**Kick-off: driven pulley and centrifugal clutch for a 50 cc scooter**

Our scooter customer needs the rear unit of its automatic belt transmission: a variable driven pulley with a centrifugal clutch and its bell. The rider should only have to open the throttle. Volume is 100,000 a year.

**What it fits**
- Belt: 16.5 mm wide, 8 mm thick, for a 28 degree groove. It pushes the pulley faces apart with up to 700 N.
- Gearbox shaft: a 17 mm journal ends at a shoulder, followed by a 12 mm journal and a 16-tooth spline (for a hub of 10.6 mm minor and 12.2 mm major diameter) with a nut on the end. In low gear the belt's centre line lies 38.5 mm inboard of that shoulder.
- Transmission case: the unit gets a space 130 mm in diameter and 80 mm long.

**What it must do**
- Change the belt's running radius by at least 1.5 to 1, by itself, and shift down under load.
- Run free below 1,250 rpm, so that the scooter stands still at idle.
- Carry 13 N m from 2,500 rpm.
- Survive 9,000 rpm.
- Work from -20 to 90 °C, and keep its grease off the belt and the friction faces.
- Let a dealer renew worn friction parts without buying a pulley.
- Weigh no more than 2.2 kg.

**Cost and shop**
The works cost should stay under 20 euros, bought parts included. At that price we can't afford to cut large parts from solid, or to buy tools that make only one part where they could make two.

We are a volume maker of small driveline parts. We have no balancing machine and won't buy one for this job. Final assembly is by hand at a bench press.

Please come back with a layout, the sums that settle it, and an honest verdict on each point above.

## Design

**Fitting a gearchange and a clutch into 80 mm**

The belt line and the shaft's shoulder are fixed, so I start there. The pulley has to turn freely on the shaft until the clutch grips, and the bell has to turn with the spline. I put the clutch outboard of the pulley, with the bell over it.

The pulley needs a long closing spring. If spring and clutch stood end to end, the clutch's 21 mm of depth would bring the unit to about 92 mm. I therefore run the 57 mm spring up through the middle of the clutch, whose shoes stop at an inner radius of 30 mm. The whole is then 71.5 mm long and 115 mm in diameter.

A flanged centre tube carries everything but the bell. A 17 x 25 x 18 needle bearing sits at its belt end, and the belt's centre line stays over it at both ends of the stroke. A 6903 ball bearing there, 30 mm outside, would leave only 2 mm of wall in a 34 mm tube. At the other end a 6901 ball bearing fits the 12 mm journal and locates the pulley along the shaft. The bell's hub stands on its inner ring.

**Opening the groove and squeezing the belt**

The groove is 1 mm wide at radius 22.5 and widens by 0.5 mm per millimetre of radius. The 16.5 mm belt's top therefore rides at radius 53.6 when the groove is shut. With 11 mm of stroke it sinks to 31.5, a change of 1.7 to 1.

The spring has 4 mm wire and three active coils. It gives about 260 N shut and 325 N open. That isn't enough alone. With the belt deep in the groove, at a mean radius of 27.5 mm and an assumed friction of 0.4, 13 N m needs 13 x cos 14° / (2 x 0.4 x 0.0275) = 573 N of squeeze. A straight keyway would leave all of that to the spring.

I use a torque cam instead. The movable face sits on a sleeve with three helical slots, which twists 27 degrees over the stroke. Half the torque passes through it and gives 6.5 N m x 0.471 rad / 0.011 m = 278 N more, so the total is about 600 N. More load also closes the groove, which is the downshift the brief wants. Hardened 7 mm rollers run in the slots on pins set in the tube, and the slot ends stop the travel.

A thin steel collar covers the slots and keeps the pins in. Two O-rings under it and two lip seals at the sleeve's ends hold the grease.

**Gripping by 2,500 rpm, letting go at idle**

Three shoes swing on pins at radius 41.5 mm. Two shoes of the same total mass would load each pin half as much again.

The shoes are zinc, 116 g each. The same volume in aluminium would weigh about 47 g and grip far too late. Springs hook each shoe's free end to the next shoe's heel, so all three move alike.

When the linings reach the bell, each spring pulls about 85 N at 34 mm from the pivot, or 2.9 N m. The shoe's mass centre is at a radius of about 34 mm, so at 1,430 rpm it throws 0.116 x 0.034 x 150² = 89 N, acting 33 mm from the pivot. That is also 2.9 N m, so the clutch starts to grip at about 1,430 rpm.

Which way the shoes point matters. With the free ends leading, friction drags them outward and raises the contact force by well over half. Trailing shoes would carry less than half the torque of leading ones. At 2,500 rpm each shoe's throw turns it about its pivot with 8.9 N m. I estimate that at a friction of 0.35 a leading shoe puts 0.83 N m on the bell for each newton metre that the springs leave over. New linings then carry 3 x (8.9 - 2.9) x 0.83 = 15 N m. Linings worn by 1 mm let the springs stretch until they take 3.5 N m, and 3 x (8.9 - 3.5) x 0.83 = 13.4 N m remains.

At a friction of 0.30, which plain bakelite may fall to, even new linings would carry only 12 N m. I therefore use a friction compound of class FF, which SAE J866 puts at 0.35 to 0.45 both warm and hot.

At 9,000 rpm each shoe throws 0.116 x 0.034 x 942² = 3.5 kN. With the linings locked to the bell, I estimate about 2 kN on each pivot pin and allow for 2.5 kN. On a pin held only by the drive plate, that acts 9.5 mm from the plate and bends the 7 mm neck with 24 N m, or about 710 MPa. Soft rivet steel won't take that. A 1.5 mm side plate over the pins' free ends cuts the moment to an estimated 9 N m and the stress to about 270 MPa. Soft rivet steel yields at about that too, so the pivot pins are of 20MnB4, tempered to a yield of at least 500 MPa. The 9 N m holds only without play, though. The side plate's 8.1 mm holes leave 0.1 mm all round the 7.9 mm pins, which themselves bend only about 0.04 mm there, so the necks may still see much of the 710 MPa. The holes must fit closer, and the sum be redone with the play that remains. Clips hold the side plate, not rivets, so that worn shoes come off.

At rest the shoes lean on rubber dampers, which also stop them rattling.

**Making it without solid blocks or a balancing machine**

The price rules out a bell turned from bar: a blank 115 mm across and 33 mm long weighs 2.7 kg, more than the whole unit may. I draw the bell as a cup in 2.3 mm DC01 steel, with six vents, and push a second drawn ring over it. That doubles the wall at the rim, where the heat and the shoes' push arrive. A splined hub in 16MnCr5 is welded in.

The same price aim gives both pulley faces one pressing in 2 mm S355. Each lies on the groove side of a 54 mm flange, on the tube or on the sleeve. The belt pushes the sheet onto the flange, so the weld round the rim carries little of that push.

Tube, sleeve and hub are cold-forged, then turned. The tube and sleeve are nitrocarburised after welding and ground on their running faces. The drive plate is pressed from 3 mm S355, the pins are headed, the shoes die cast and the linings hot-pressed in the bakelite-bonded friction compound. The pivot pins are quenched and tempered after heading. The spring's upper collar is moulded in glass-filled nylon, because the spring has to slip round as the sleeve twists.

With no balancing machine, I rely on round parts, three equal shoes and a final cut. The bell's bore and outside are skimmed true to the spline after welding, which takes 0.3 mm per side in the bore.

Bearings, seals, O-rings, snap ring and clips are bought. The sizes of the needle bearing and the lip seals must be confirmed with suppliers.

**Putting it together**

1. Weld the faces to tube and sleeve, then harden and grind.
2. Fit the ball bearing, snap ring and needle bearing.
3. Seal the sleeve and slide it on. Fit rollers and pins through the slots, grease them and push the collar over.
4. Add the main spring and its upper collar.
5. On the bench, rivet the pins into the drive plate and add dampers, sprung shoes, side plate and clips.
6. Press this clutch down against the spring, onto the tube's two flats, and tighten the M28 x 1 nut to 55 N m.
7. The bell goes on at the scooter, under the shaft nut.

**Verdicts**

- Space: met, 115 mm by 71.5 mm in 130 by 80.
- Mass: met, 2.0 kg against 2.2.
- Shaft and belt line: met. The bearings' bores and the 16-tooth spline match the shaft, and the belt runs 50.5 - 12 = 38.5 mm inboard of the shoulder.
- Belt: met only for an exact 16.5 mm. The straight face ends 0.1 mm beyond the belt's top, so a belt more than about 0.05 mm wider would climb onto the rim's bend. We must ask the customer for the belt's greatest width and enlarge the faces to suit. The welded faces are still to be tested under the 700 N push.
- Radius change: met, 53.6 / 31.5 = 1.7 to 1 against 1.5.
- Shifting by itself, and down under load: to be tested. The cam acts the right way.
- Free below 1,250 rpm: to be tested. I estimate first contact at 1,430.
- 13 N m from 2,500 rpm: to be tested. At the lining compound's floor of 0.35 I estimate 15 with new linings, but wear beyond about 1.3 mm drops it below 13. I set the wear limit at 1 mm, which leaves only 13.4. Heavier shoes would help, but would load the pins more. Class FF says nothing of the cold, so we accept only a compound that also holds 0.35 at -20 °C, which may cost more. Before release its friction must be measured hot and cold, and the torque on linings worn by 1 mm. At 0.45 new linings would carry about 23 N m, so the take-up must be tried for harshness. The belt's grip is to be tested too: in high gear its squeeze is about 600 N against the 573 N needed.
- 9,000 rpm: to be tested, once the side plate's holes are closed up. The pin necks, the side plate (about 230 MPa by estimate), the bell's roundness and the residual unbalance are the points to watch. The tempered pivot pins are harder to rivet than soft ones, so their riveting has to be tried before release.
- -20 to 90 °C: to be tested, chiefly the rubber and nylon near a hot bell.
- Grease kept in: to be tested. The needle bearing's open end has no seal in the model yet, and needs one.
- Renewable friction parts: met only with a tool that is still to be designed. The shoes come off after the nut and three clips, but the dealer must hold the main spring down. It pushes with 260 N and could throw the clutch at him, so we must supply dealers with a screw-down compressor, open in the middle for the socket. It holds the drive plate from before the nut is loosened until the spring is slack, 44 mm further out.
- 20 euros at 100,000 a year: not costed. Bought parts, labour and the shop's capacity must be worked out before release. The shared face pressing, the drawn bell and the forged blanks serve it.

design.py (build123d, millimetres) builds the pieces and their assembly, and ends with product, the parts list, where each made piece names the folder of its shop programs. Its other words: bodies: what moves as one, the first standing still; joins: how the copies of a body hold; joints: a tree, each at 0 in the pose drawn; flexible: thin and springy; stops: copies that meet at the end of a range; springs: their two ends; order: each copy with the way it comes from, and how far; show: about six seconds of the product at work; beside: lies by the product; hosted: borne by the machine named in part_of; part_of: the larger machine; yearly: how many are made in a year; spec: the ratings, loads, sizes and flows of such a product.

FILE: design.py
from math import cos, hypot, radians, sin, tan

from build123d import *


# Sheaves: a 28 degree groove for a 16.5 x 8 V-belt
SHEAVE_D, SHEAVE_T, SHEAVE_H, SHEAVE_BEND, FACE_ANGLE = 113, 2, 11.5, 3.7, 14
SHEAVE_GAP, SPIGOT_D, SPIGOT_PLAY, FLANGE_D, FLANGE_T = 1, 45, 0.1, 54, 5  # the belt presses each cone onto its hub's flange
MOVABLE_Z, SLOPE, SPIGOT_L = SHEAVE_H + SHEAVE_GAP, tan(radians(FACE_ANGLE)), SHEAVE_T / cos(radians(FACE_ANGLE))
FLANGE = [(SPIGOT_D / 2, 0), (SPIGOT_D / 2, SPIGOT_L), (FLANGE_D / 2, SPIGOT_L + (FLANGE_D - SPIGOT_D) / 2 * SLOPE), (FLANGE_D / 2, FLANGE_T)]  # radius, and depth from the groove
STROKE, TWIST = 11, 27  # a left-hand cam at 39 degrees to the axis

# Drive plate
PLATE_D, PLATE_T, PLATE_Z, RISE, RISE_TOP_R, RISE_FOOT_R, PLATE_BEND = 99, 3, 59, 2.5, 28.5, 34, 6
LUGS, LUG_W, LUG_R, LUG_FOOT_R, LUG_ANGLE = 6, 6, 27.5, 30, 30
SHOES, PIVOT_R, DAMPER_R, DAMPER_ANGLE = 3, 41.5, 40, 95
TOOL_HOLE_D, TOOL_HOLE_R, TOOL_HOLE_ANGLE = 8, 40.5, 60
PLATE_PLAY, FLATS_PLAY = 0.1, 0.25
SEAT_Z = PLATE_Z + RISE - PLATE_T

# Centre tube and nut, M28 x 1
THREAD_D, PITCH, FLATS, MOUTH_D, TUBE_TOP = 28, 1, 25, 21.5, 66.5
NUT_AF, NUT_T, NUT_CORNER, NUT_TURN = 39, 4.5, 1, 29
SLIDE_D, SLIDE_PLAY, FOOT_D, TUBE_FOOT, RELIEF_D, CHAMFER = 34, 0.05, 32, 1, 24.3, 0.5
BALL_BORE, BALL_D, BALL_W, BALL_RING_D, BALL_Z, BALL_GRIP = 12, 24, 6, 15.8, 50.5, 0.01  # bearing 6901, held by a shoulder and the snap ring
RING_T, RING_W, RING_GAP, RING_GROOVE_D, RING_GROOVE_W = 1.2, 1.75, 3, 24.8, 1.3  # ring SB 24 has no lugs, and lets the shaft's 17 mm shoulder pass
NEEDLE_BORE, NEEDLE_D, NEEDLE_W, NEEDLE_Z, NEEDLE_GRIP = 17, 25, 18, 1.5, 0.02  # drawn-cup needle bearing in an N6 seat
THREAD_Z, NEEDLE_SEAT_Z = SEAT_Z + 1.5 * PITCH, NEEDLE_Z + NEEDLE_W + 1
TUBE_D, NEEDLE_SEAT_D, BALL_SEAT_D = SLIDE_D - SLIDE_PLAY, NEEDLE_D - NEEDLE_GRIP, BALL_D - BALL_GRIP

# Cam sleeve, guide pins, rollers and seals
SLEEVE_D, SLEEVE_TOP = 43, 45.5
GUIDES, GUIDE_Z, GUIDE_D, GUIDE_PLAY, GUIDE_L, GUIDE_HEAD_D, GUIDE_HEAD_T = 3, 37.5, 4, 0.05, 8, 5.5, 0.9
ROLLER_D, ROLLER_L, ROLLER_EDGE, SLOT_W = 7, 3.5, 0.2, 7.2
SEAL_D, SEAL_W, SEAL_LEAD = 39, 3, 0.3  # oil seal 34 x 39 x 3
O_RING_D, CORD, O_GROOVE_W, O_RING_Z = 41, 1.5, 2, (21, 43)
CAM_R, GUIDE_ANGLES = (TUBE_D + ROLLER_L) / 2, [i * 360 / GUIDES for i in range(GUIDES)]
SLOT_SHARE = 1 - (SLOT_W - ROLLER_D) / hypot(SLEEVE_D / 2 * radians(TWIST), STROKE)  # the rollers' play makes up the rest of the stroke
SLOT_Z, SLOT_RISE, SLOT_TURN = GUIDE_Z - STROKE / 2, SLOT_SHARE * STROKE, SLOT_SHARE * TWIST

# Main spring and its collars
COLLAR_BORE, COLLAR_T, COLLAR_H, COLLAR_HOLE_D, COLLAR_BEND = 43.3, 0.8, 29.5, 38, 2.4
LIP_BORE, LIP_H = 57.6, 4.5  # the seal collar's lip centres the spring's foot
SKIRT_BORE, SKIRT_D, SKIRT_L, SEAT_T, SEAT_D, SEAT_LAND = 46, 48.3, 9, 2.5, 55, 1
SPRING_D, SPRING_WIRE, SPRING_COILS, SPRING_FREE = 57, 4, 3, 82  # 260 N shut and 325 N open
COLLAR_Z = MOVABLE_Z + FLANGE_T
SPRING_Z = COLLAR_Z + COLLAR_T
SPRING_L = SEAT_Z - SEAT_T - SPRING_Z

# Shoes and linings; angles run from the shoe's own pivot
SHOE_R, SHOE_Z, SHOE_H, HEEL_ANGLE, TOE_ANGLE, DRAFT = 49.5, 39, 16.5, -5.5, 112.5, 1
PAD_R, PAD_Y, PAD_L, PAD_H, STEP_ANGLE = 51, 2, 12, 4, 9.5
LINING_R, LINING_ANGLE, LINING_RAMP, LINING_TIP, LINING_FOOT = 52.7, 24.5, 8, 1, 1
SHOE_INNER_R, BOSS_R, SHOE_GAP, SWING = 30, 7, 1.2, 5  # the bell, not the damper, bears the shoe until 2.8 mm has worn away
EYE_D, EYE_Z, EYE_T, EAR_R, TOE_EYE, HEEL_EYE = 3.5, 3, 3.5, 4, (41, 57), (36.5, -15)
RECESS_H, RECESS_R, HOOK_ROOM = 9.7, 42.5, 4.5
POCKET_DRAFT, POCKETS = 3, ((33.5, -1, 8, 3, 6), (39.5, 14, 32, 7.5, 4), (40, TOE_EYE[1], 17, 7, EYE_Z + EYE_T))  # radius, start, angle, width and floor
PULL_D, PULL_WIRE, PULL_COILS, PULL_STRETCH = 8.6, 1.6, 9, 3.3  # the linings meet the bell at 1,430 rpm

# Pivot pins, side plate, damper pins and dampers
RIVET_D, RIVET_H, STUD_HEAD_D, STUD_SINK_D = 12, 1.5, 5.4, 7
PIVOT_D, PIVOT_PLAY, TENON_D, PIVOT_FLANGE_D, PIVOT_FLANGE_T, PIVOT_END = 8, 0.1, 7, 12, 1.5, 1.5
SIDE_T, SIDE_BORE, SIDE_HOLE_D, END_PLAY = 1.5, 61, 8.1, 0.4  # the side plate ties the pivot pins' free ends
SIDE_CORNERS, SIDE_ROUND = ((52, 0), (44, 60)), 12  # radius and angle
CLIP_BORE, CLIP_D, CLIP_T, CLIP_GROOVE_W = 6, 12, 0.7, 0.75  # DIN 6799
STUD_D, STUD_TENON_D, STUD_L, DAMPER_D, DAMPER_H = 6, 4, 4.5, 9, 5.5
DAMPER_PLAY, DAMPER_SQUEEZE, DAMPER_DOME = 0.3, 0.1, 1  # only a narrow crest rubs the shoe
UNDER_Z = PLATE_Z - PLATE_T
HEEL_H = UNDER_Z - PIVOT_FLANGE_T - END_PLAY - SHOE_Z
CLIP_Z = SHOE_Z - SIDE_T - CLIP_T

# Bell; in service its hub stands on the ball bearing's inner ring, and its bore clears the linings by 0.8
BELL_BORE, BELL_D, BELL_T, BELL_H, BELL_BEND, BELL_RISE, BELL_FLAT_R, BELL_FOOT_R = 107, 115, 2.3, 26.5, 5.5, 5, 19, 37.5
SKIM, BAND_GRIP, BAND_BEND, BELL_COVER = 0.3, 0.1, 4.5, 1.2  # bore and outside are skimmed true to the spline after welding
VENTS, VENT_D, VENT_R = 6, 19, 27
BAND_HOLE_D, SPOT_D, SPOT_DEPTH, SPOT_R, SPOT_ANGLE = 76, 8, 0.3, 44, 35
HUB_HEAD_D, HUB_HEAD_T, HUB_BEAD_W, HUB_VALLEY, HUB_BOSS_D, HUB_MOUTH_D, HUB_MOUTH_L = 29, 1.2, 3, 0.5, 19, 15.5, 3.5
SPLINES, SPLINE_MINOR, SPLINE_MAJOR = 16, 10.6, 12.2  # the gearbox shaft's 16-tooth spline
HUB_D, HUB_NECK_D, HUB_NOSE_D = 22, 19, 15.8
CUP_R, HUB_SEAT = BELL_BORE / 2 - SKIM + BELL_T, BELL_H + BELL_RISE
HUB_TOP, HUB_FOOT = HUB_SEAT + HUB_HEAD_T, BALL_Z + BALL_W - (SHOE_Z + LINING_FOOT - BELL_COVER)

CLUTCH_TURN, BELL_TURN, BELL_AT = -72, -81, (100, 86.5, 0)

UP = (Align.CENTER, Align.CENTER, Align.MIN)
DOWN = (Align.CENTER, Align.CENTER, Align.MAX)


def polar(r, angle, z=0):
    return Vector(r * cos(radians(angle)), r * sin(radians(angle)), z)


def turned(*points):
    """A solid of revolution about z, from (radius, z) corners."""
    with BuildPart() as part:
        with BuildSketch(Plane.XZ):
            with BuildLine():
                Polyline(*points, close=True)
            make_face()
        revolve()
    return part.part


def pressed(points, bend, thickness, side):
    """A round pressing, from the (radius, z) corners of one of its skins."""
    with BuildPart() as part:
        with BuildSketch(Plane.XZ):
            with BuildLine():
                FilletPolyline(*points, radius=bend)
                offset(amount=thickness, side=side)
            make_face()
        revolve()
    return part.part


def sector(r0, r1, a0, a1):
    with BuildSketch() as sketch:
        Circle(r1)
        Circle(r0, mode=Mode.SUBTRACT)
        Polygon((0, 0), *[polar(2 * r1, a0 + (a1 - a0) * i / 3) for i in range(4)], align=None, mode=Mode.INTERSECT)
    return sketch.sketch


def ring(bore, outside, height):
    with BuildPart() as part:
        Cylinder(outside / 2, height, align=UP)
        Hole(bore / 2)
    return part.part


def sheave_form():
    flat = SPIGOT_D / 2 - SHEAVE_T  # the flat middle is pierced out
    cone = [(r, (r - SPIGOT_D / 2) * SLOPE) for r in (flat, SHEAVE_D / 2)]
    return pressed([(0, cone[0][1]), *cone, (SHEAVE_D / 2, SHEAVE_H)], SHEAVE_BEND, SHEAVE_T, Side.LEFT)


def make_sheave():
    with BuildPart() as part:
        add(sheave_form())
        Hole((SPIGOT_D + SPIGOT_PLAY) / 2)
    return part.part


def make_centre_tube():
    c, back = CHAMFER, SHEAVE_H - FLANGE_T
    with BuildPart() as part:
        add(turned((NEEDLE_D / 2 + c, TUBE_FOOT), (FOOT_D / 2 - c, TUBE_FOOT), (FOOT_D / 2, TUBE_FOOT + c), (FOOT_D / 2, back - 2 * c), (FOOT_D / 2 + 2 * c, back),
                   *[(r, SHEAVE_H - depth) for r, depth in reversed(FLANGE)], (TUBE_D / 2, SHEAVE_H),
                   (TUBE_D / 2, SEAT_Z - 2 * c), (TUBE_D / 2 - c, SEAT_Z), (THREAD_D / 2, SEAT_Z), (THREAD_D / 2, TUBE_TOP - 0.7), (THREAD_D / 2 - 0.7, TUBE_TOP),
                   (MOUTH_D / 2 + c, TUBE_TOP), (MOUTH_D / 2, TUBE_TOP - c), (MOUTH_D / 2, BALL_Z + BALL_W), (BALL_SEAT_D / 2, BALL_Z + BALL_W), (BALL_SEAT_D / 2, BALL_Z - 4),
                   (RELIEF_D / 2, BALL_Z - 5), (RELIEF_D / 2, NEEDLE_SEAT_Z), (NEEDLE_SEAT_D / 2, NEEDLE_SEAT_Z), (NEEDLE_SEAT_D / 2, TUBE_FOOT + c)))
        with Locations((0, 0, BALL_Z)):  # snap ring groove
            Cylinder(RING_GROOVE_D / 2, RING_GROOVE_W, align=DOWN, mode=Mode.SUBTRACT)
        with BuildSketch(Plane.XY.offset(SEAT_Z)):  # two flats drive the plate
            Rectangle(SLIDE_D, SLIDE_D)
            Rectangle(FLATS, SLIDE_D, mode=Mode.SUBTRACT)
        extrude(amount=TUBE_TOP - SEAT_Z, mode=Mode.SUBTRACT)
        with Locations(*[Plane((0, 0, GUIDE_Z), z_dir=polar(1, angle)) for angle in GUIDE_ANGLES]):
            Cylinder(GUIDE_D / 2, SLIDE_D, align=UP, mode=Mode.SUBTRACT)
    return part.part


def cam_slot():
    """A helical slot with radial walls, on which a roller bears along its length."""
    with BuildPart() as part:
        with BuildLine():
            path = Helix(STROKE * 360 / TWIST, SLOT_RISE, CAM_R, (0, 0, SLOT_Z - SLOT_RISE / 2), lefthand=True)
        with BuildSketch(Plane(path @ 0, x_dir=(1, 0, 0), z_dir=path % 0)):
            Rectangle(SLEEVE_D - SLIDE_D, SLOT_W)
        sweep(is_frenet=True)
        with Locations(*[Plane(path @ end, z_dir=polar(1, -end * SLOT_TURN)) for end in (0, 1)]):  # round ends stop the stroke
            Cylinder(SLOT_W / 2 + 0.01, SLEEVE_D - SLIDE_D + 1)
    return Rot(Z=SLOT_TURN / 2) * part.part


def make_cam_sleeve():
    c, seat, slot = CHAMFER, SEAL_D / 2, cam_slot()
    with BuildPart() as part:
        add(turned((seat + SEAL_LEAD, MOVABLE_Z), *[(r, MOVABLE_Z + depth) for r, depth in FLANGE], (SLEEVE_D / 2 + c, COLLAR_Z), (SLEEVE_D / 2, COLLAR_Z + c),
                   (SLEEVE_D / 2, SLEEVE_TOP - 2 * c), (SLEEVE_D / 2 - c, SLEEVE_TOP), (seat + SEAL_LEAD, SLEEVE_TOP), (seat, SLEEVE_TOP - SEAL_LEAD), (seat, SLEEVE_TOP - SEAL_W),
                   (SLIDE_D / 2 + c, SLEEVE_TOP - SEAL_W), (SLIDE_D / 2, SLEEVE_TOP - SEAL_W - c), (SLIDE_D / 2, MOVABLE_Z + SEAL_W + c),
                   (SLIDE_D / 2 + c, MOVABLE_Z + SEAL_W), (seat, MOVABLE_Z + SEAL_W), (seat, MOVABLE_Z + SEAL_LEAD)))
        with Locations(*[(0, 0, z - O_GROOVE_W / 2) for z in O_RING_Z]):
            add(ring(O_RING_D, FLANGE_D, O_GROOVE_W), mode=Mode.SUBTRACT)
        with PolarLocations(0, GUIDES):
            add(slot, mode=Mode.SUBTRACT)
    return part.part


def make_guide_pin():
    with BuildPart() as part:
        Cylinder((GUIDE_D - GUIDE_PLAY) / 2, GUIDE_L, align=DOWN)
        Cylinder(GUIDE_HEAD_D / 2, GUIDE_HEAD_T, align=UP)
        ends = part.edges().filter_by(GeomType.CIRCLE).sort_by(Axis.Z)
        chamfer([ends[0], ends[-1]], CHAMFER)
    return part.part


def make_guide_roller():
    with BuildPart() as part:
        add(ring(GUIDE_D, ROLLER_D, ROLLER_L))
        chamfer(part.edges().filter_by(GeomType.CIRCLE), ROLLER_EDGE)
    return part.part


def seal_collar_form():
    r, rim, top = COLLAR_BORE / 2, LIP_BORE / 2 + COLLAR_T, COLLAR_H - COLLAR_T
    return pressed([(0, top), (r, top), (r, 0), (rim, 0), (rim, LIP_H)], [COLLAR_BEND - COLLAR_T, COLLAR_BEND, COLLAR_BEND], COLLAR_T, Side.LEFT)


def make_seal_collar():
    with BuildPart() as part:
        add(seal_collar_form())
        Hole(COLLAR_HOLE_D / 2)
    return part.part


def make_main_spring():
    with BuildPart() as part:
        add(ring(SPRING_D - 2 * SPRING_WIRE, SPRING_D, SPRING_L))
        fillet(part.edges().filter_by(GeomType.CIRCLE), 0.4 * SPRING_WIRE)
    return part.part


def make_spring_collar():
    lean = tan(radians(DRAFT))
    with BuildPart() as part:
        add(turned((SKIRT_BORE / 2 + (SKIRT_L + SEAT_T) * lean, SEAT_T), (SEAT_D / 2 - SEAT_T + SEAT_LAND, SEAT_T), (SEAT_D / 2, SEAT_LAND), (SEAT_D / 2, 0),
                   (SKIRT_D / 2, 0), (SKIRT_D / 2 - SKIRT_L * lean, -SKIRT_L), (SKIRT_BORE / 2, -SKIRT_L)))
        fillet(part.edges().filter_by_position(Axis.Z, 0, 0).filter_by(GeomType.CIRCLE).sort_by(SortBy.RADIUS)[0], 0.3)
    return part.part


def lug(drop, side, back):
    """The room that one pressed lug takes, from its floor up through the raised middle."""
    with BuildPart() as part:
        for z, r, w in ((0, LUG_FOOT_R, LUG_W), (RISE, LUG_R, LUG_W + RISE)):
            with BuildSketch(Plane.XY.offset(z - drop)):
                with Locations((r - back, 0)):
                    Rectangle(PIVOT_R - r, w + 2 * side, align=(Align.MIN, Align.CENTER))
        loft()
    return part.part


def drive_plate_form():
    with BuildPart() as part:
        add(pressed([(0, RISE), (RISE_TOP_R, RISE), (RISE_FOOT_R, 0), (PLATE_D / 2, 0)], PLATE_BEND, PLATE_T, Side.RIGHT))
        with PolarLocations(0, LUGS, LUG_ANGLE):  # lugs that centre the spring collar
            add(lug(PLATE_T, 0.6 * PLATE_T, 0.4 * PLATE_T))
            add(lug(0, 0, 0), mode=Mode.SUBTRACT)
    return part.part


def drive_bore():
    with BuildSketch() as sketch:
        Circle((THREAD_D + PLATE_PLAY) / 2)
        Rectangle(FLATS + FLATS_PLAY, SLIDE_D, rotation=LUG_ANGLE, mode=Mode.INTERSECT)
    return sketch.sketch


def make_drive_plate():
    with BuildPart() as part:
        add(drive_plate_form())
        extrude(drive_bore(), PLATE_T + RISE, both=True, mode=Mode.SUBTRACT)
        with PolarLocations(PIVOT_R, SHOES):
            Hole(TENON_D / 2)
        with PolarLocations(TOOL_HOLE_R, SHOES, TOOL_HOLE_ANGLE):  # for the holding tool
            Hole(TOOL_HOLE_D / 2)
        with PolarLocations(DAMPER_R, SHOES, DAMPER_ANGLE):
            CounterSinkHole(STUD_TENON_D / 2, STUD_SINK_D / 2, counter_sink_angle=90)
    return part.part


def make_pivot_pin():
    r, groove = (PIVOT_D - PIVOT_PLAY) / 2, CLIP_Z + CLIP_T - UNDER_Z
    end = groove - CLIP_GROOVE_W - PIVOT_END
    with BuildPart() as part:
        add(turned((0, end), (r - CHAMFER, end), (r, end + CHAMFER), (r, -PIVOT_FLANGE_T), (PIVOT_FLANGE_D / 2, -PIVOT_FLANGE_T), (PIVOT_FLANGE_D / 2, 0),
                   (TENON_D / 2, 0), (TENON_D / 2, PLATE_T), (RIVET_D / 2, PLATE_T), (RIVET_D / 2, PLATE_T + RIVET_H), (0, PLATE_T + RIVET_H)))
        fillet(part.edges().sort_by(Axis.Z)[-1], 0.8 * RIVET_H)
        with Locations((0, 0, groove - CLIP_GROOVE_W)):
            add(ring(CLIP_BORE, PIVOT_FLANGE_D, CLIP_GROOVE_W), mode=Mode.SUBTRACT)
    return part.part


def make_damper_pin():
    sink = PLATE_T - (STUD_SINK_D - STUD_TENON_D) / 2
    with BuildPart() as part:
        add(turned((0, -STUD_L), (STUD_D / 2 - CHAMFER, -STUD_L), (STUD_D / 2, CHAMFER - STUD_L), (STUD_D / 2, 0), (STUD_TENON_D / 2, 0), (STUD_TENON_D / 2, sink),
                   (STUD_HEAD_D / 2, sink + (STUD_HEAD_D - STUD_TENON_D) / 2), (STUD_HEAD_D / 2, PLATE_T), (0, PLATE_T)))
        fillet(part.edges().sort_by(Axis.Z)[-1], CHAMFER)
    return part.part


def make_damper():
    with BuildPart() as part:
        add(ring(STUD_D, DAMPER_D, DAMPER_H))
        fillet(part.edges().filter_by(GeomType.CIRCLE).group_by(SortBy.RADIUS)[-1], DAMPER_DOME)
    return part.part


def make_side_plate():
    with BuildPart() as part:
        with BuildSketch():
            Polygon(*[polar(r, i * NEXT + angle) for i in range(SHOES) for r, angle in SIDE_CORNERS], align=None)
            fillet(vertices(), SIDE_ROUND)
            Circle(SIDE_BORE / 2, mode=Mode.SUBTRACT)
        extrude(amount=SIDE_T, dir=(0, 0, 1))
        with PolarLocations(PIVOT_R, SHOES):
            Hole(SIDE_HOLE_D / 2)
    return part.part


# Places on a shoe; each spring pulls from its toe to the heel of the next
PIVOT, DAMPER_AT = polar(PIVOT_R, 0), polar(DAMPER_R, DAMPER_ANGLE)
NEXT, MID_ANGLE = 360 / SHOES, (LINING_ANGLE + TOE_ANGLE) / 2
TOE_AT, HEEL_AT = polar(*TOE_EYE, EYE_Z + EYE_T / 2), polar(HEEL_EYE[0], HEEL_EYE[1] + NEXT, EYE_Z + EYE_T / 2)
PULL_WAY = (HEEL_AT - TOE_AT).normalized()
HOOK_BACK = PULL_WIRE / 2 + 0.7 - EYE_D / 2
PULL_L = (HEEL_AT - TOE_AT).length + 2 * HOOK_BACK  # between the middles of the hooks' wire
PULL_PLANE = Plane(TOE_AT - PULL_WAY * HOOK_BACK, x_dir=(0, 0, 1), z_dir=PULL_WAY)


def shoe_recess():
    """The room under the toe for the spring and for the next shoe's ear, and under each eye for a hook."""
    with BuildPart() as part:
        with BuildSketch():
            add(sector(SHOE_INNER_R - 3, RECESS_R, TOE_EYE[1] + 6, NEXT))
            fillet(vertices(), 2)
        extrude(amount=RECESS_H, taper=POCKET_DRAFT)
        fillet(part.faces().sort_by(Axis.Z)[-1].edges(), 0.5)
        with BuildSketch():
            for eye, way in ((polar(*TOE_EYE), PULL_WAY), (polar(*HEEL_EYE), -PULL_WAY.rotate(Axis.Z, -NEXT))):
                SlotCenterPoint(eye + way * EAR_R, eye, HOOK_ROOM)
        extrude(amount=EYE_Z, taper=POCKET_DRAFT)
    return part.part

def pocket(centre, start, angle, width, floor):
    """A pocket in the shoe's top, along an arc."""
    path = Edge.make_three_point_arc(*[centre + (start - centre).rotate(Axis.Z, angle * part) for part in (0, 0.5, 1)])
    with BuildPart() as part:
        with BuildSketch(Plane.XY.offset(floor)):
            SlotArc(path, width)
        extrude(amount=SHOE_H - floor, dir=(0, 0, 1))
        draft(part.faces().filter_by(Plane.XY, reverse=True), Plane.XY.offset(SHOE_H), -POCKET_DRAFT)
        fillet(part.faces().sort_by(Axis.Z)[0].edges(), 0.5)
    return part.part

def make_shoe():
    with BuildPart() as part:
        with BuildSketch():
            add(sector(SHOE_INNER_R, SHOE_R, HEEL_ANGLE, TOE_ANGLE))
            with Locations(PIVOT):
                Circle(BOSS_R)
            with Locations(polar(PIVOT_R, NEXT)):
                Circle(BOSS_R + SHOE_GAP, mode=Mode.SUBTRACT)
            fillet(vertices(), 0.6)
        extrude(amount=SHOE_H)
        draft(part.faces().filter_by(Plane.XY, reverse=True), Plane.XY, DRAFT)
        with BuildSketch():  # pad on the heel
            with Locations((PAD_R - 2, PAD_Y)):
                RectangleRounded(4, PAD_L, 1)
        extrude(amount=PAD_H, taper=2 * DRAFT)
        with BuildSketch():  # ear for the spring of the shoe behind
            SlotArc(Edge.make_circle(HEEL_EYE[0], start_angle=HEEL_EYE[1], end_angle=0), 2 * EAR_R)
        extrude(amount=EYE_Z + EYE_T, taper=POCKET_DRAFT)
        with BuildSketch(Plane.XY.offset(HEEL_H)):  # step under the pin's flange
            add(sector(SHOE_INNER_R - 3, PAD_R, -2 * STEP_ANGLE, STEP_ANGLE))
        extrude(amount=SHOE_H - HEEL_H, taper=-POCKET_DRAFT, mode=Mode.SUBTRACT)
        for r, start, angle, width, floor in POCKETS:  # cored for even walls and for the toe's eye
            add(pocket(Vector(), polar(r, start), angle, width, floor), mode=Mode.SUBTRACT)
        add(pocket(PIVOT, DAMPER_AT, SWING, DAMPER_D + DAMPER_PLAY, UNDER_Z - DAMPER_H + DAMPER_SQUEEZE - SHOE_Z), mode=Mode.SUBTRACT)  # its ends stop the swing
        add(shoe_recess(), mode=Mode.SUBTRACT)
        with Locations(PIVOT + Vector(0, 0, HEEL_H)):
            CounterSinkHole(PIVOT_D / 2, PIVOT_D / 2 + CHAMFER, counter_sink_angle=90)
        with BuildSketch(Plane.XY.offset(EYE_Z + EYE_T)):
            with Locations(polar(*TOE_EYE), polar(*HEEL_EYE)):
                Circle(EYE_D / 2)
        extrude(amount=-EYE_T, taper=POCKET_DRAFT, mode=Mode.SUBTRACT)
    return part.part


def lining_seat(past=0):
    """The cone of the shoes' drafted backs."""
    lean = tan(radians(DRAFT))
    return turned((0, -past), (SHOE_R + past * lean, -past), (SHOE_R - (SHOE_H + past) * lean, SHOE_H + past), (0, SHOE_H + past))


def make_lining():
    half, lean = TOE_ANGLE - MID_ANGLE, tan(radians(2 * DRAFT))
    tip = polar(SHOE_R + LINING_TIP, half - 1.5)
    with BuildPart() as part:
        with BuildSketch():
            with BuildLine():
                face = CenterArc((0, 0), LINING_R, 0, half - LINING_RAMP)
                Polyline(face @ 1, tip, tip + polar(3, 175), (0, 0))
                mirror(about=Plane.XZ)
            make_face()
        extrude(amount=SHOE_H, dir=(0, 0, 1))
        add(turned((SHOE_R - 1, LINING_FOOT), (SHOE_R + 4, LINING_FOOT + 5 * lean), (SHOE_R + 4, SHOE_H - 5 * lean), (SHOE_R - 1, SHOE_H)), mode=Mode.INTERSECT)
        add(lining_seat(), mode=Mode.SUBTRACT)
    return part.part


def make_shoe_spring():
    r, start = (PULL_D - PULL_WIRE) / 2, (PULL_L - (PULL_COILS + 1) * PULL_WIRE) / 2
    with BuildPart() as part:
        with BuildLine(Plane.XZ) as path:
            leg = Line((r, start + PULL_WIRE), (r, r))
            JernArc(leg @ 1, leg % 1, r, -180)
        with BuildSketch(Plane(path.line @ 0, x_dir=(1, 0, 0), z_dir=path.line % 0)):
            Circle(PULL_WIRE / 2 - 0.01)
            split(bisect_by=Plane.YZ, keep=Keep.BOTTOM)
        sweep()
        mirror(about=Plane.XY.offset(PULL_L / 2))
        with Locations((0, 0, start)):
            add(ring(PULL_D - 2 * PULL_WIRE, PULL_D, PULL_L - 2 * start))
    return part.part


def make_clutch_nut():
    with BuildPart() as part:
        with BuildSketch():
            RegularPolygon(NUT_AF / 2, 6, major_radius=False)
            fillet(vertices(), NUT_CORNER)
        extrude(amount=NUT_T)
        Hole(THREAD_D / 2)
    return part.part


def bell_cup_form():
    return pressed([(0, HUB_SEAT), (BELL_FLAT_R, HUB_SEAT), (BELL_FOOT_R, BELL_H), (CUP_R, BELL_H), (CUP_R, 0)], BELL_BEND, BELL_T, Side.RIGHT)


def make_bell_cup():
    with BuildPart() as part:
        add(bell_cup_form())
        Cylinder(BELL_BORE / 2, BELL_H - BELL_BEND, align=UP, mode=Mode.SUBTRACT)  # the skimmed track
        Hole((HUB_D + SPIGOT_PLAY) / 2)
        with PolarLocations(VENT_R, VENTS):
            Hole(VENT_D / 2)
    return part.part


def bell_ring_form():
    r = CUP_R - BAND_GRIP / 2
    with BuildPart() as part:
        add(pressed([(0, BELL_H), (r, BELL_H), (r, 0)], BAND_BEND, BELL_T, Side.LEFT))
        with BuildSketch(Plane.XY.offset(BELL_H + BELL_T)):  # seats of the spot welds
            with PolarLocations(SPOT_R, VENTS, SPOT_ANGLE):
                Circle(SPOT_D / 2)
        extrude(amount=-SPOT_DEPTH, taper=45, mode=Mode.SUBTRACT)
    return part.part


def make_bell_ring():
    with BuildPart() as part:
        add(bell_ring_form())
        Cylinder(BELL_D / 2, HUB_TOP, align=UP, mode=Mode.INTERSECT)  # the skimmed outside
        Hole(BAND_HOLE_D / 2)
    return part.part


def spline():
    step = 360 / SPLINES
    flanks = ((SPLINE_MINOR, -0.36), (SPLINE_MAJOR, -0.16), (SPLINE_MAJOR, 0.16), (SPLINE_MINOR, 0.36))
    return [tuple(polar(d / 2, (i + part) * step))[:2] for i in range(SPLINES) for d, part in flanks]


def hub_outline():
    """From the boss, over the bead that the ring weld follows, down to the nose."""
    rim, low, under = HUB_HEAD_D / 2, HUB_TOP - HUB_VALLEY, HUB_SEAT - BELL_T
    return [(HUB_BOSS_D / 2, low), (rim - HUB_BEAD_W, low), (rim - HUB_BEAD_W + 1, HUB_TOP), (rim - 1, HUB_TOP), (rim, low), (rim, HUB_SEAT),
            (HUB_D / 2, HUB_SEAT), (HUB_D / 2, under), (HUB_NECK_D / 2, under - 1), (HUB_NECK_D / 2, HUB_FOOT + 2), (HUB_NOSE_D / 2, HUB_FOOT)]


def make_bell_hub():
    c, floor, lead = CHAMFER, HUB_TOP - HUB_MOUTH_L, (SPLINE_MAJOR + CHAMFER) / 2
    with BuildPart() as part:
        add(turned((0, floor), (HUB_MOUTH_D / 2, floor), (HUB_MOUTH_D / 2, HUB_TOP - c), (HUB_MOUTH_D / 2 + c, HUB_TOP), (HUB_BOSS_D / 2, HUB_TOP),
                   *hub_outline(), (lead, HUB_FOOT), (0, HUB_FOOT + lead)))
        with BuildSketch():
            Polygon(*spline(), align=None)
        extrude(amount=HUB_TOP, mode=Mode.SUBTRACT)
    return part.part


def make_ball_bearing():
    with BuildPart() as part:
        add(ring(BALL_BORE, BALL_D, BALL_W))
        chamfer(part.edges().filter_by(GeomType.CIRCLE), 0.3)
        with Locations((0, 0, 0), (0, 0, BALL_W - 0.3)):  # seals
            add(ring(BALL_RING_D, BALL_D - 3, 0.3), mode=Mode.SUBTRACT)
    return part.part


def make_oil_seal():
    lip = TUBE_D / 2
    return turned((lip + 0.5, 0), (SEAL_D / 2, 0), (SEAL_D / 2, SEAL_W), (lip + 0.5, SEAL_W), (lip, SEAL_W / 2))


def make_snap_ring():
    with BuildPart() as part:
        add(ring(RING_GROOVE_D - 2 * RING_W, RING_GROOVE_D, RING_T))
        Box(RING_GROOVE_D, RING_GAP, RING_T, align=(Align.MIN, Align.CENTER, Align.MIN), mode=Mode.SUBTRACT)
    return part.part


def make_e_clip():
    with BuildPart() as part:
        add(ring(CLIP_BORE, CLIP_D, CLIP_T))
        Box(CLIP_D, 0.88 * CLIP_BORE, CLIP_T, align=(Align.MIN, Align.CENTER, Align.MIN), mode=Mode.SUBTRACT)
    return part.part


if __name__ == "__main__":
    clutch = [Rot(Z=CLUTCH_TURN + i * NEXT) for i in range(SHOES)]
    tube, bell = Rot(Z=CLUTCH_TURN + LUG_ANGLE), Pos(BELL_AT) * Rot(Z=BELL_TURN)
    guides = [tube * Rot(Z=angle) * Location((TUBE_D / 2, 0, GUIDE_Z), (0, 90, 0)) for angle in GUIDE_ANGLES]
    sheave, guide_pin, guide_roller = make_sheave(), make_guide_pin(), make_guide_roller()
    oil_seal, o_ring = make_oil_seal(), Torus((O_RING_D + CORD) / 2, CORD / 2)
    pivot_pin, damper_pin, damper = make_pivot_pin(), make_damper_pin(), make_damper()
    shoe, lining, shoe_spring, e_clip = make_shoe(), make_lining(), make_shoe_spring(), make_e_clip()
    assembly = Compound(children=[
        tube * make_centre_tube(),  # Centre tube-1
        Location((0, 0, SHEAVE_H), (180, 0, 0)) * sheave,  # Fixed sheave-1
        Pos(Z=BALL_Z) * make_ball_bearing(),  # Ball bearing-1
        Pos(Z=BALL_Z - RING_T) * make_snap_ring(),  # Snap ring-1
        Pos(Z=NEEDLE_Z) * ring(NEEDLE_BORE, NEEDLE_D, NEEDLE_W),  # Needle bearing-1
        tube * Rot(Z=TWIST / 2) * make_cam_sleeve(),  # Cam sleeve-1
        Pos(Z=MOVABLE_Z) * sheave,  # Movable sheave-1
        *[Pos(Z=z) * oil_seal for z in (MOVABLE_Z, SLEEVE_TOP - SEAL_W)],  # Oil seal
        *[Pos(Z=z) * o_ring for z in O_RING_Z],  # O-ring
        *[at * guide_roller for at in guides],  # Guide roller
        *[at * Pos(Z=ROLLER_L) * guide_pin for at in guides],  # Guide pin
        Pos(Z=COLLAR_Z) * make_seal_collar(),  # Seal collar-1
        Pos(Z=SPRING_Z) * make_main_spring(),  # Main spring-1
        Pos(Z=SEAT_Z - SEAT_T) * make_spring_collar(),  # Spring collar-1
        clutch[0] * Pos(Z=PLATE_Z) * make_drive_plate(),  # Drive plate-1
        *[at * Pos(PIVOT) * Pos(Z=UNDER_Z) * pivot_pin for at in clutch],  # Pivot pin
        *[at * Pos(DAMPER_AT) * Pos(Z=UNDER_Z) * damper_pin for at in clutch],  # Damper pin
        *[at * Pos(DAMPER_AT) * Pos(Z=UNDER_Z - DAMPER_H) * damper for at in clutch],  # Damper
        *[at * Pos(Z=SHOE_Z) * shoe for at in clutch],  # Shoe
        *[at * Location((0, 0, SHOE_Z), (0, 0, MID_ANGLE)) * lining for at in clutch],  # Lining
        *[at * Pos(Z=SHOE_Z) * PULL_PLANE.location * shoe_spring for at in clutch],  # Shoe spring
        clutch[0] * Pos(Z=SHOE_Z - SIDE_T) * make_side_plate(),  # Side plate-1
        *[at * Pos(PIVOT) * Location((0, 0, CLIP_Z), (0, 0, 180)) * e_clip for at in clutch],  # E-clip
        Location((0, 0, PLATE_Z + RISE), (0, 0, NUT_TURN)) * make_clutch_nut(),  # Clutch nut-1
        bell * make_bell_cup(),  # Bell cup-1
        bell * make_bell_ring(),  # Bell ring-1
        bell * make_bell_hub(),  # Bell hub-1
    ])


def made(name, material, finish, **more):
    return {name: {"folder": name.lower().replace(" ", "_"), "material": material, "finish": finish, **more}}


def on_shoe(i, point):
    return list(point.rotate(Axis.Z, CLUTCH_TURN + (i - 1) * NEXT) + Vector(0, 0, SHOE_Z))


def outward(i, angle):
    return polar(1, CLUTCH_TURN + (i - 1) * NEXT + angle)


def put(copies, way, travel):
    return {"put": copies, "from": list(way), "travel": travel}


def each(name):
    return [f"{name}-{i}" for i in THREE]


THREE, ABOVE, BELOW = range(1, SHOES + 1), (0, 0, 1), (0, 0, -1)
SHEET, PLATE, MILD, CASE, RIVET = "steel DC01", "structural steel S355", "mild steel S235", "case-hardening steel 16MnCr5", "cold-heading steel C10C"
PHOSPHATED, NITRIDED = "#5a5857 steel", "#5c5856 steel"
product = {
    "name": "Scooter driven pulley with centrifugal clutch and bell",
    "yearly": 100000,
    "part_of": "scooter belt transmission",
    "pieces": {
        **made("Centre tube", CASE, "#555354 steel", threads=[{"male": True, "d": THREAD_D, "pitch": PITCH, "from": [0, 0, TUBE_TOP], "to": [0, 0, THREAD_Z]}]),
        **made("Fixed sheave", PLATE, "#625d58 steel", folder="sheave"),
        **made("Movable sheave", PLATE, "#3e3c3b steel", folder="sheave"),
        **made("Cam sleeve", CASE, "steel"),
        **made("Guide pin", CASE, "steel"),
        **made("Guide roller", CASE, "steel"),
        **made("Seal collar", SHEET, "zinc steel"),
        **made("Main spring", "spring steel", PHOSPHATED),
        **made("Spring collar", "PA6-GF30", "#d8cc9a plastic"),
        **made("Drive plate", PLATE, PHOSPHATED),
        **made("Pivot pin", "cold-heading steel 20MnB4", "#63443d steel", set=True),  # tempered to a yield of 500 MPa or more, copper-flashed
        **made("Damper pin", RIVET, PHOSPHATED, set=True),
        **made("Damper", "rubber NBR", "black rubber"),
        **made("Shoe", "zinc", "#74777a zinc"),  # 116 g each: 15 N m at 2,500 rpm on new linings
        **made("Lining", "bakelite friction compound FF", "#55534f plastic"),  # friction 0.35 or more, hot and cold
        **made("Shoe spring", "spring steel", PHOSPHATED),
        **made("Side plate", PLATE, PHOSPHATED),
        **made("Clutch nut", MILD, "#ad9a62 steel", threads=[{"male": False, "d": THREAD_D, "pitch": PITCH, "from": [0, 0, NUT_T], "to": [0, 0, 0]}]),
        **made("Bell cup", SHEET, NITRIDED),
        **made("Bell ring", SHEET, "#665e57 steel"),
        **made("Bell hub", CASE, NITRIDED),
        "Ball bearing": {"bought": "BEARING 6901"},
        "Needle bearing": {"bought": "drawn-cup needle bearing 17 x 25 x 18", "material": "bearing steel 100Cr6", "finish": "steel", "grams": 26},
        "Snap ring": {"bought": "snap ring SB 24 x 1.2 for bores", "material": "spring steel", "finish": "blackened steel", "flexible": True},
        "Oil seal": {"bought": "oil seal 34 x 39 x 3 NBR", "material": "rubber NBR", "finish": "black rubber", "grams": 2},
        "O-ring": {"bought": "ORING 41x1.5", "material": "rubber NBR"},
        "E-clip": {"bought": "DIN6799 6"},
    },
    "bodies": {
        "bell": ["Bell hub-1", "Bell cup-1", "Bell ring-1"],
        "pulley": ["Centre tube-1", "Fixed sheave-1", "Ball bearing-1", "Snap ring-1", "Needle bearing-1", *each("Guide pin"), *each("Guide roller"), "Main spring-1", "Spring collar-1",
                   "Drive plate-1", "Side plate-1", "Clutch nut-1", *each("Pivot pin"), *each("Damper pin"), *each("Damper"), *each("E-clip"), *each("Shoe spring")],
        "sheave": ["Cam sleeve-1", "Movable sheave-1", "Oil seal-1", "Oil seal-2", "O-ring-1", "O-ring-2", "Seal collar-1"],
        **{f"shoe {i}": [f"Shoe-{i}", f"Lining-{i}"] for i in THREE},
    },
    "joins": [
        ["Fixed sheave-1", "Centre tube-1", "weld"],  # ring fillet round the flange
        ["Movable sheave-1", "Cam sleeve-1", "weld"],  # ring fillet round the flange
        ["Bell cup-1", "Bell hub-1", "weld"],  # ring weld round the hub's head
        ["Bell ring-1", "Bell cup-1", "weld"],  # pushed on tight over the cup's rounder shoulder, then six spot welds
        ["Ball bearing-1", "Centre tube-1", "press"],
        ["Needle bearing-1", "Centre tube-1", "press"],
        ["Snap ring-1", "Centre tube-1", "snap"],  # pushed up the bore until it springs into its groove
        *[[f"Oil seal-{i}", "Cam sleeve-1", "press"] for i in (1, 2)],
        *[[pin, "Drive plate-1", "stake"] for pin in each("Pivot pin") + each("Damper pin")],
        *[[f"Lining-{i}", f"Shoe-{i}", "glue"] for i in THREE],
    ],
    "joints": [
        {"name": "spin", "type": "hinge", "on": "bell", "moves": "pulley", "at": [0, 0, BALL_Z], "axis": ABOVE, "hosted": True},
        {"name": "shift", "type": "screw", "on": "pulley", "moves": "sheave", "at": [0, 0, GUIDE_Z], "axis": ABOVE, "pitch": -STROKE * 360 / TWIST, "range": [-TWIST, 0]},
        # With the bell on, its wall stops new linings at 1.1 degrees; the range is that with the bell off
        *[{"name": f"swing {i}", "type": "hinge", "on": "pulley", "moves": f"shoe {i}", "at": on_shoe(i, PIVOT), "axis": BELOW, "range": [0, SWING]} for i in THREE],
    ],
    "stops": [
        *[{"joint": "shift", "at": end, "between": ["Cam sleeve-1", "Guide roller-1"]} for end in (0, -TWIST)],
        *[{"joint": f"swing {i}", "at": end, "between": [f"Shoe-{i}", f"Damper-{i}"]} for i in THREE for end in (0, SWING)],
    ],
    "springs": [
        {"copy": "Main spring-1", "from": ["sheave", [0, 0, SPRING_Z]], "to": ["pulley", [0, 0, SPRING_Z + SPRING_L]]},
        *[{"copy": f"Shoe spring-{i}", "from": [f"shoe {i}", on_shoe(i, PULL_PLANE.origin)],
           "to": [f"shoe {i % SHOES + 1}", on_shoe(i, PULL_PLANE.origin + PULL_WAY * PULL_L)]} for i in THREE],
    ],
    "order": [
        {"put": ["Centre tube-1"]},
        put(["Fixed sheave-1"], ABOVE, 70),  # welded, then nitrocarburised and ground as one
        put(["Ball bearing-1"], BELOW, 60),
        put(["Snap ring-1"], BELOW, 55),
        put(["Needle bearing-1"], BELOW, 25),  # set to depth by a stepped mandrel
        {"group": "sheave", "steps": [
            {"put": ["Cam sleeve-1"]},
            put(["Movable sheave-1"], BELOW, 20),  # welded, then nitrocarburised and ground as one
            put(["Oil seal-1"], BELOW, 10),
            put(["Oil seal-2"], ABOVE, 10),
            put(["O-ring-1"], ABOVE, 30),
            put(["O-ring-2"], ABOVE, 10)]},
        put(["@sheave"], ABOVE, 60),
        *[put([f"{name}-{i}"], outward(i, LUG_ANGLE), 15) for i in THREE for name in ("Guide roller", "Guide pin")],
        put(["Seal collar-1"], ABOVE, 55),  # over the greased slots
        put(["Main spring-1"], ABOVE, 55),
        put(["Spring collar-1"], ABOVE, 25),
        *[{"group": f"shoe {i}", "steps": [{"put": [f"Shoe-{i}"]}, put([f"Lining-{i}"], outward(i, MID_ANGLE), 20)]} for i in THREE],
        {"group": "shoes", "steps": [
            {"put": ["@shoe 1"]},
            *[put([f"@shoe {i}"], outward(i, MID_ANGLE), 40) for i in (2, 3)],
            put(each("Shoe spring"), BELOW, 15)]},  # each is hooked at one end and stretched into the other eye
        {"group": "clutch", "steps": [
            {"put": ["Drive plate-1"]},
            put(each("Pivot pin"), BELOW, 10),
            put(each("Damper pin"), BELOW, 10),
            put(each("Damper"), BELOW, 10),
            put(["@shoes"], BELOW, 25),
            put(["Side plate-1"], BELOW, 10),
            *[put([f"E-clip-{i}"], outward(i, 0), 15) for i in THREE]]},
        put(["@clutch"], ABOVE, 35),  # a press holds it down against the main spring
        put(["Clutch nut-1"], ABOVE, 10),  # screwed on with thread lock, to 55 N m
        {"group": "bell", "steps": [{"put": ["Bell cup-1"]}, put(["Bell hub-1"], ABOVE, 20), put(["Bell ring-1"], ABOVE, 35)]},  # welded, then skimmed and nitrocarburised as one
        put(["@bell"], ABOVE, 40),
    ],
    "beside": ["Bell cup-1", "Bell ring-1", "Bell hub-1"],
    "spec": {
        "grams": 2000, "use": "vehicle", "rpm": 9000, "celsius": [-20, 90],
        "loads": [{"joint": "spin", "newton_metres": 13},
                  {"on": "Movable sheave-1", "newtons": 700, "way": ABOVE, "at": [0, 30, MOVABLE_Z]},  # the belt's push round half the rim, as one force
                  {"on": "Fixed sheave-1", "newtons": 700, "way": BELOW, "at": [0, 30, SHEAVE_H]}],
    },
    "show": [
        {"move": {"spin": 90}, "seconds": 1.2, "steady": True},
        {"move": {"spin": 210, **{f"swing {i}": SWING for i in THREE}}, "seconds": 1.2, "steady": True},
        {"move": {"spin": 450, "shift": -TWIST}, "seconds": 1.8, "steady": True},
        {"move": {"spin": 660, "shift": 0}, "seconds": 1.4, "steady": True},
        {"move": {"spin": 720, **{f"swing {i}": 0 for i in THREE}}, "seconds": 0.8},
    ],
}
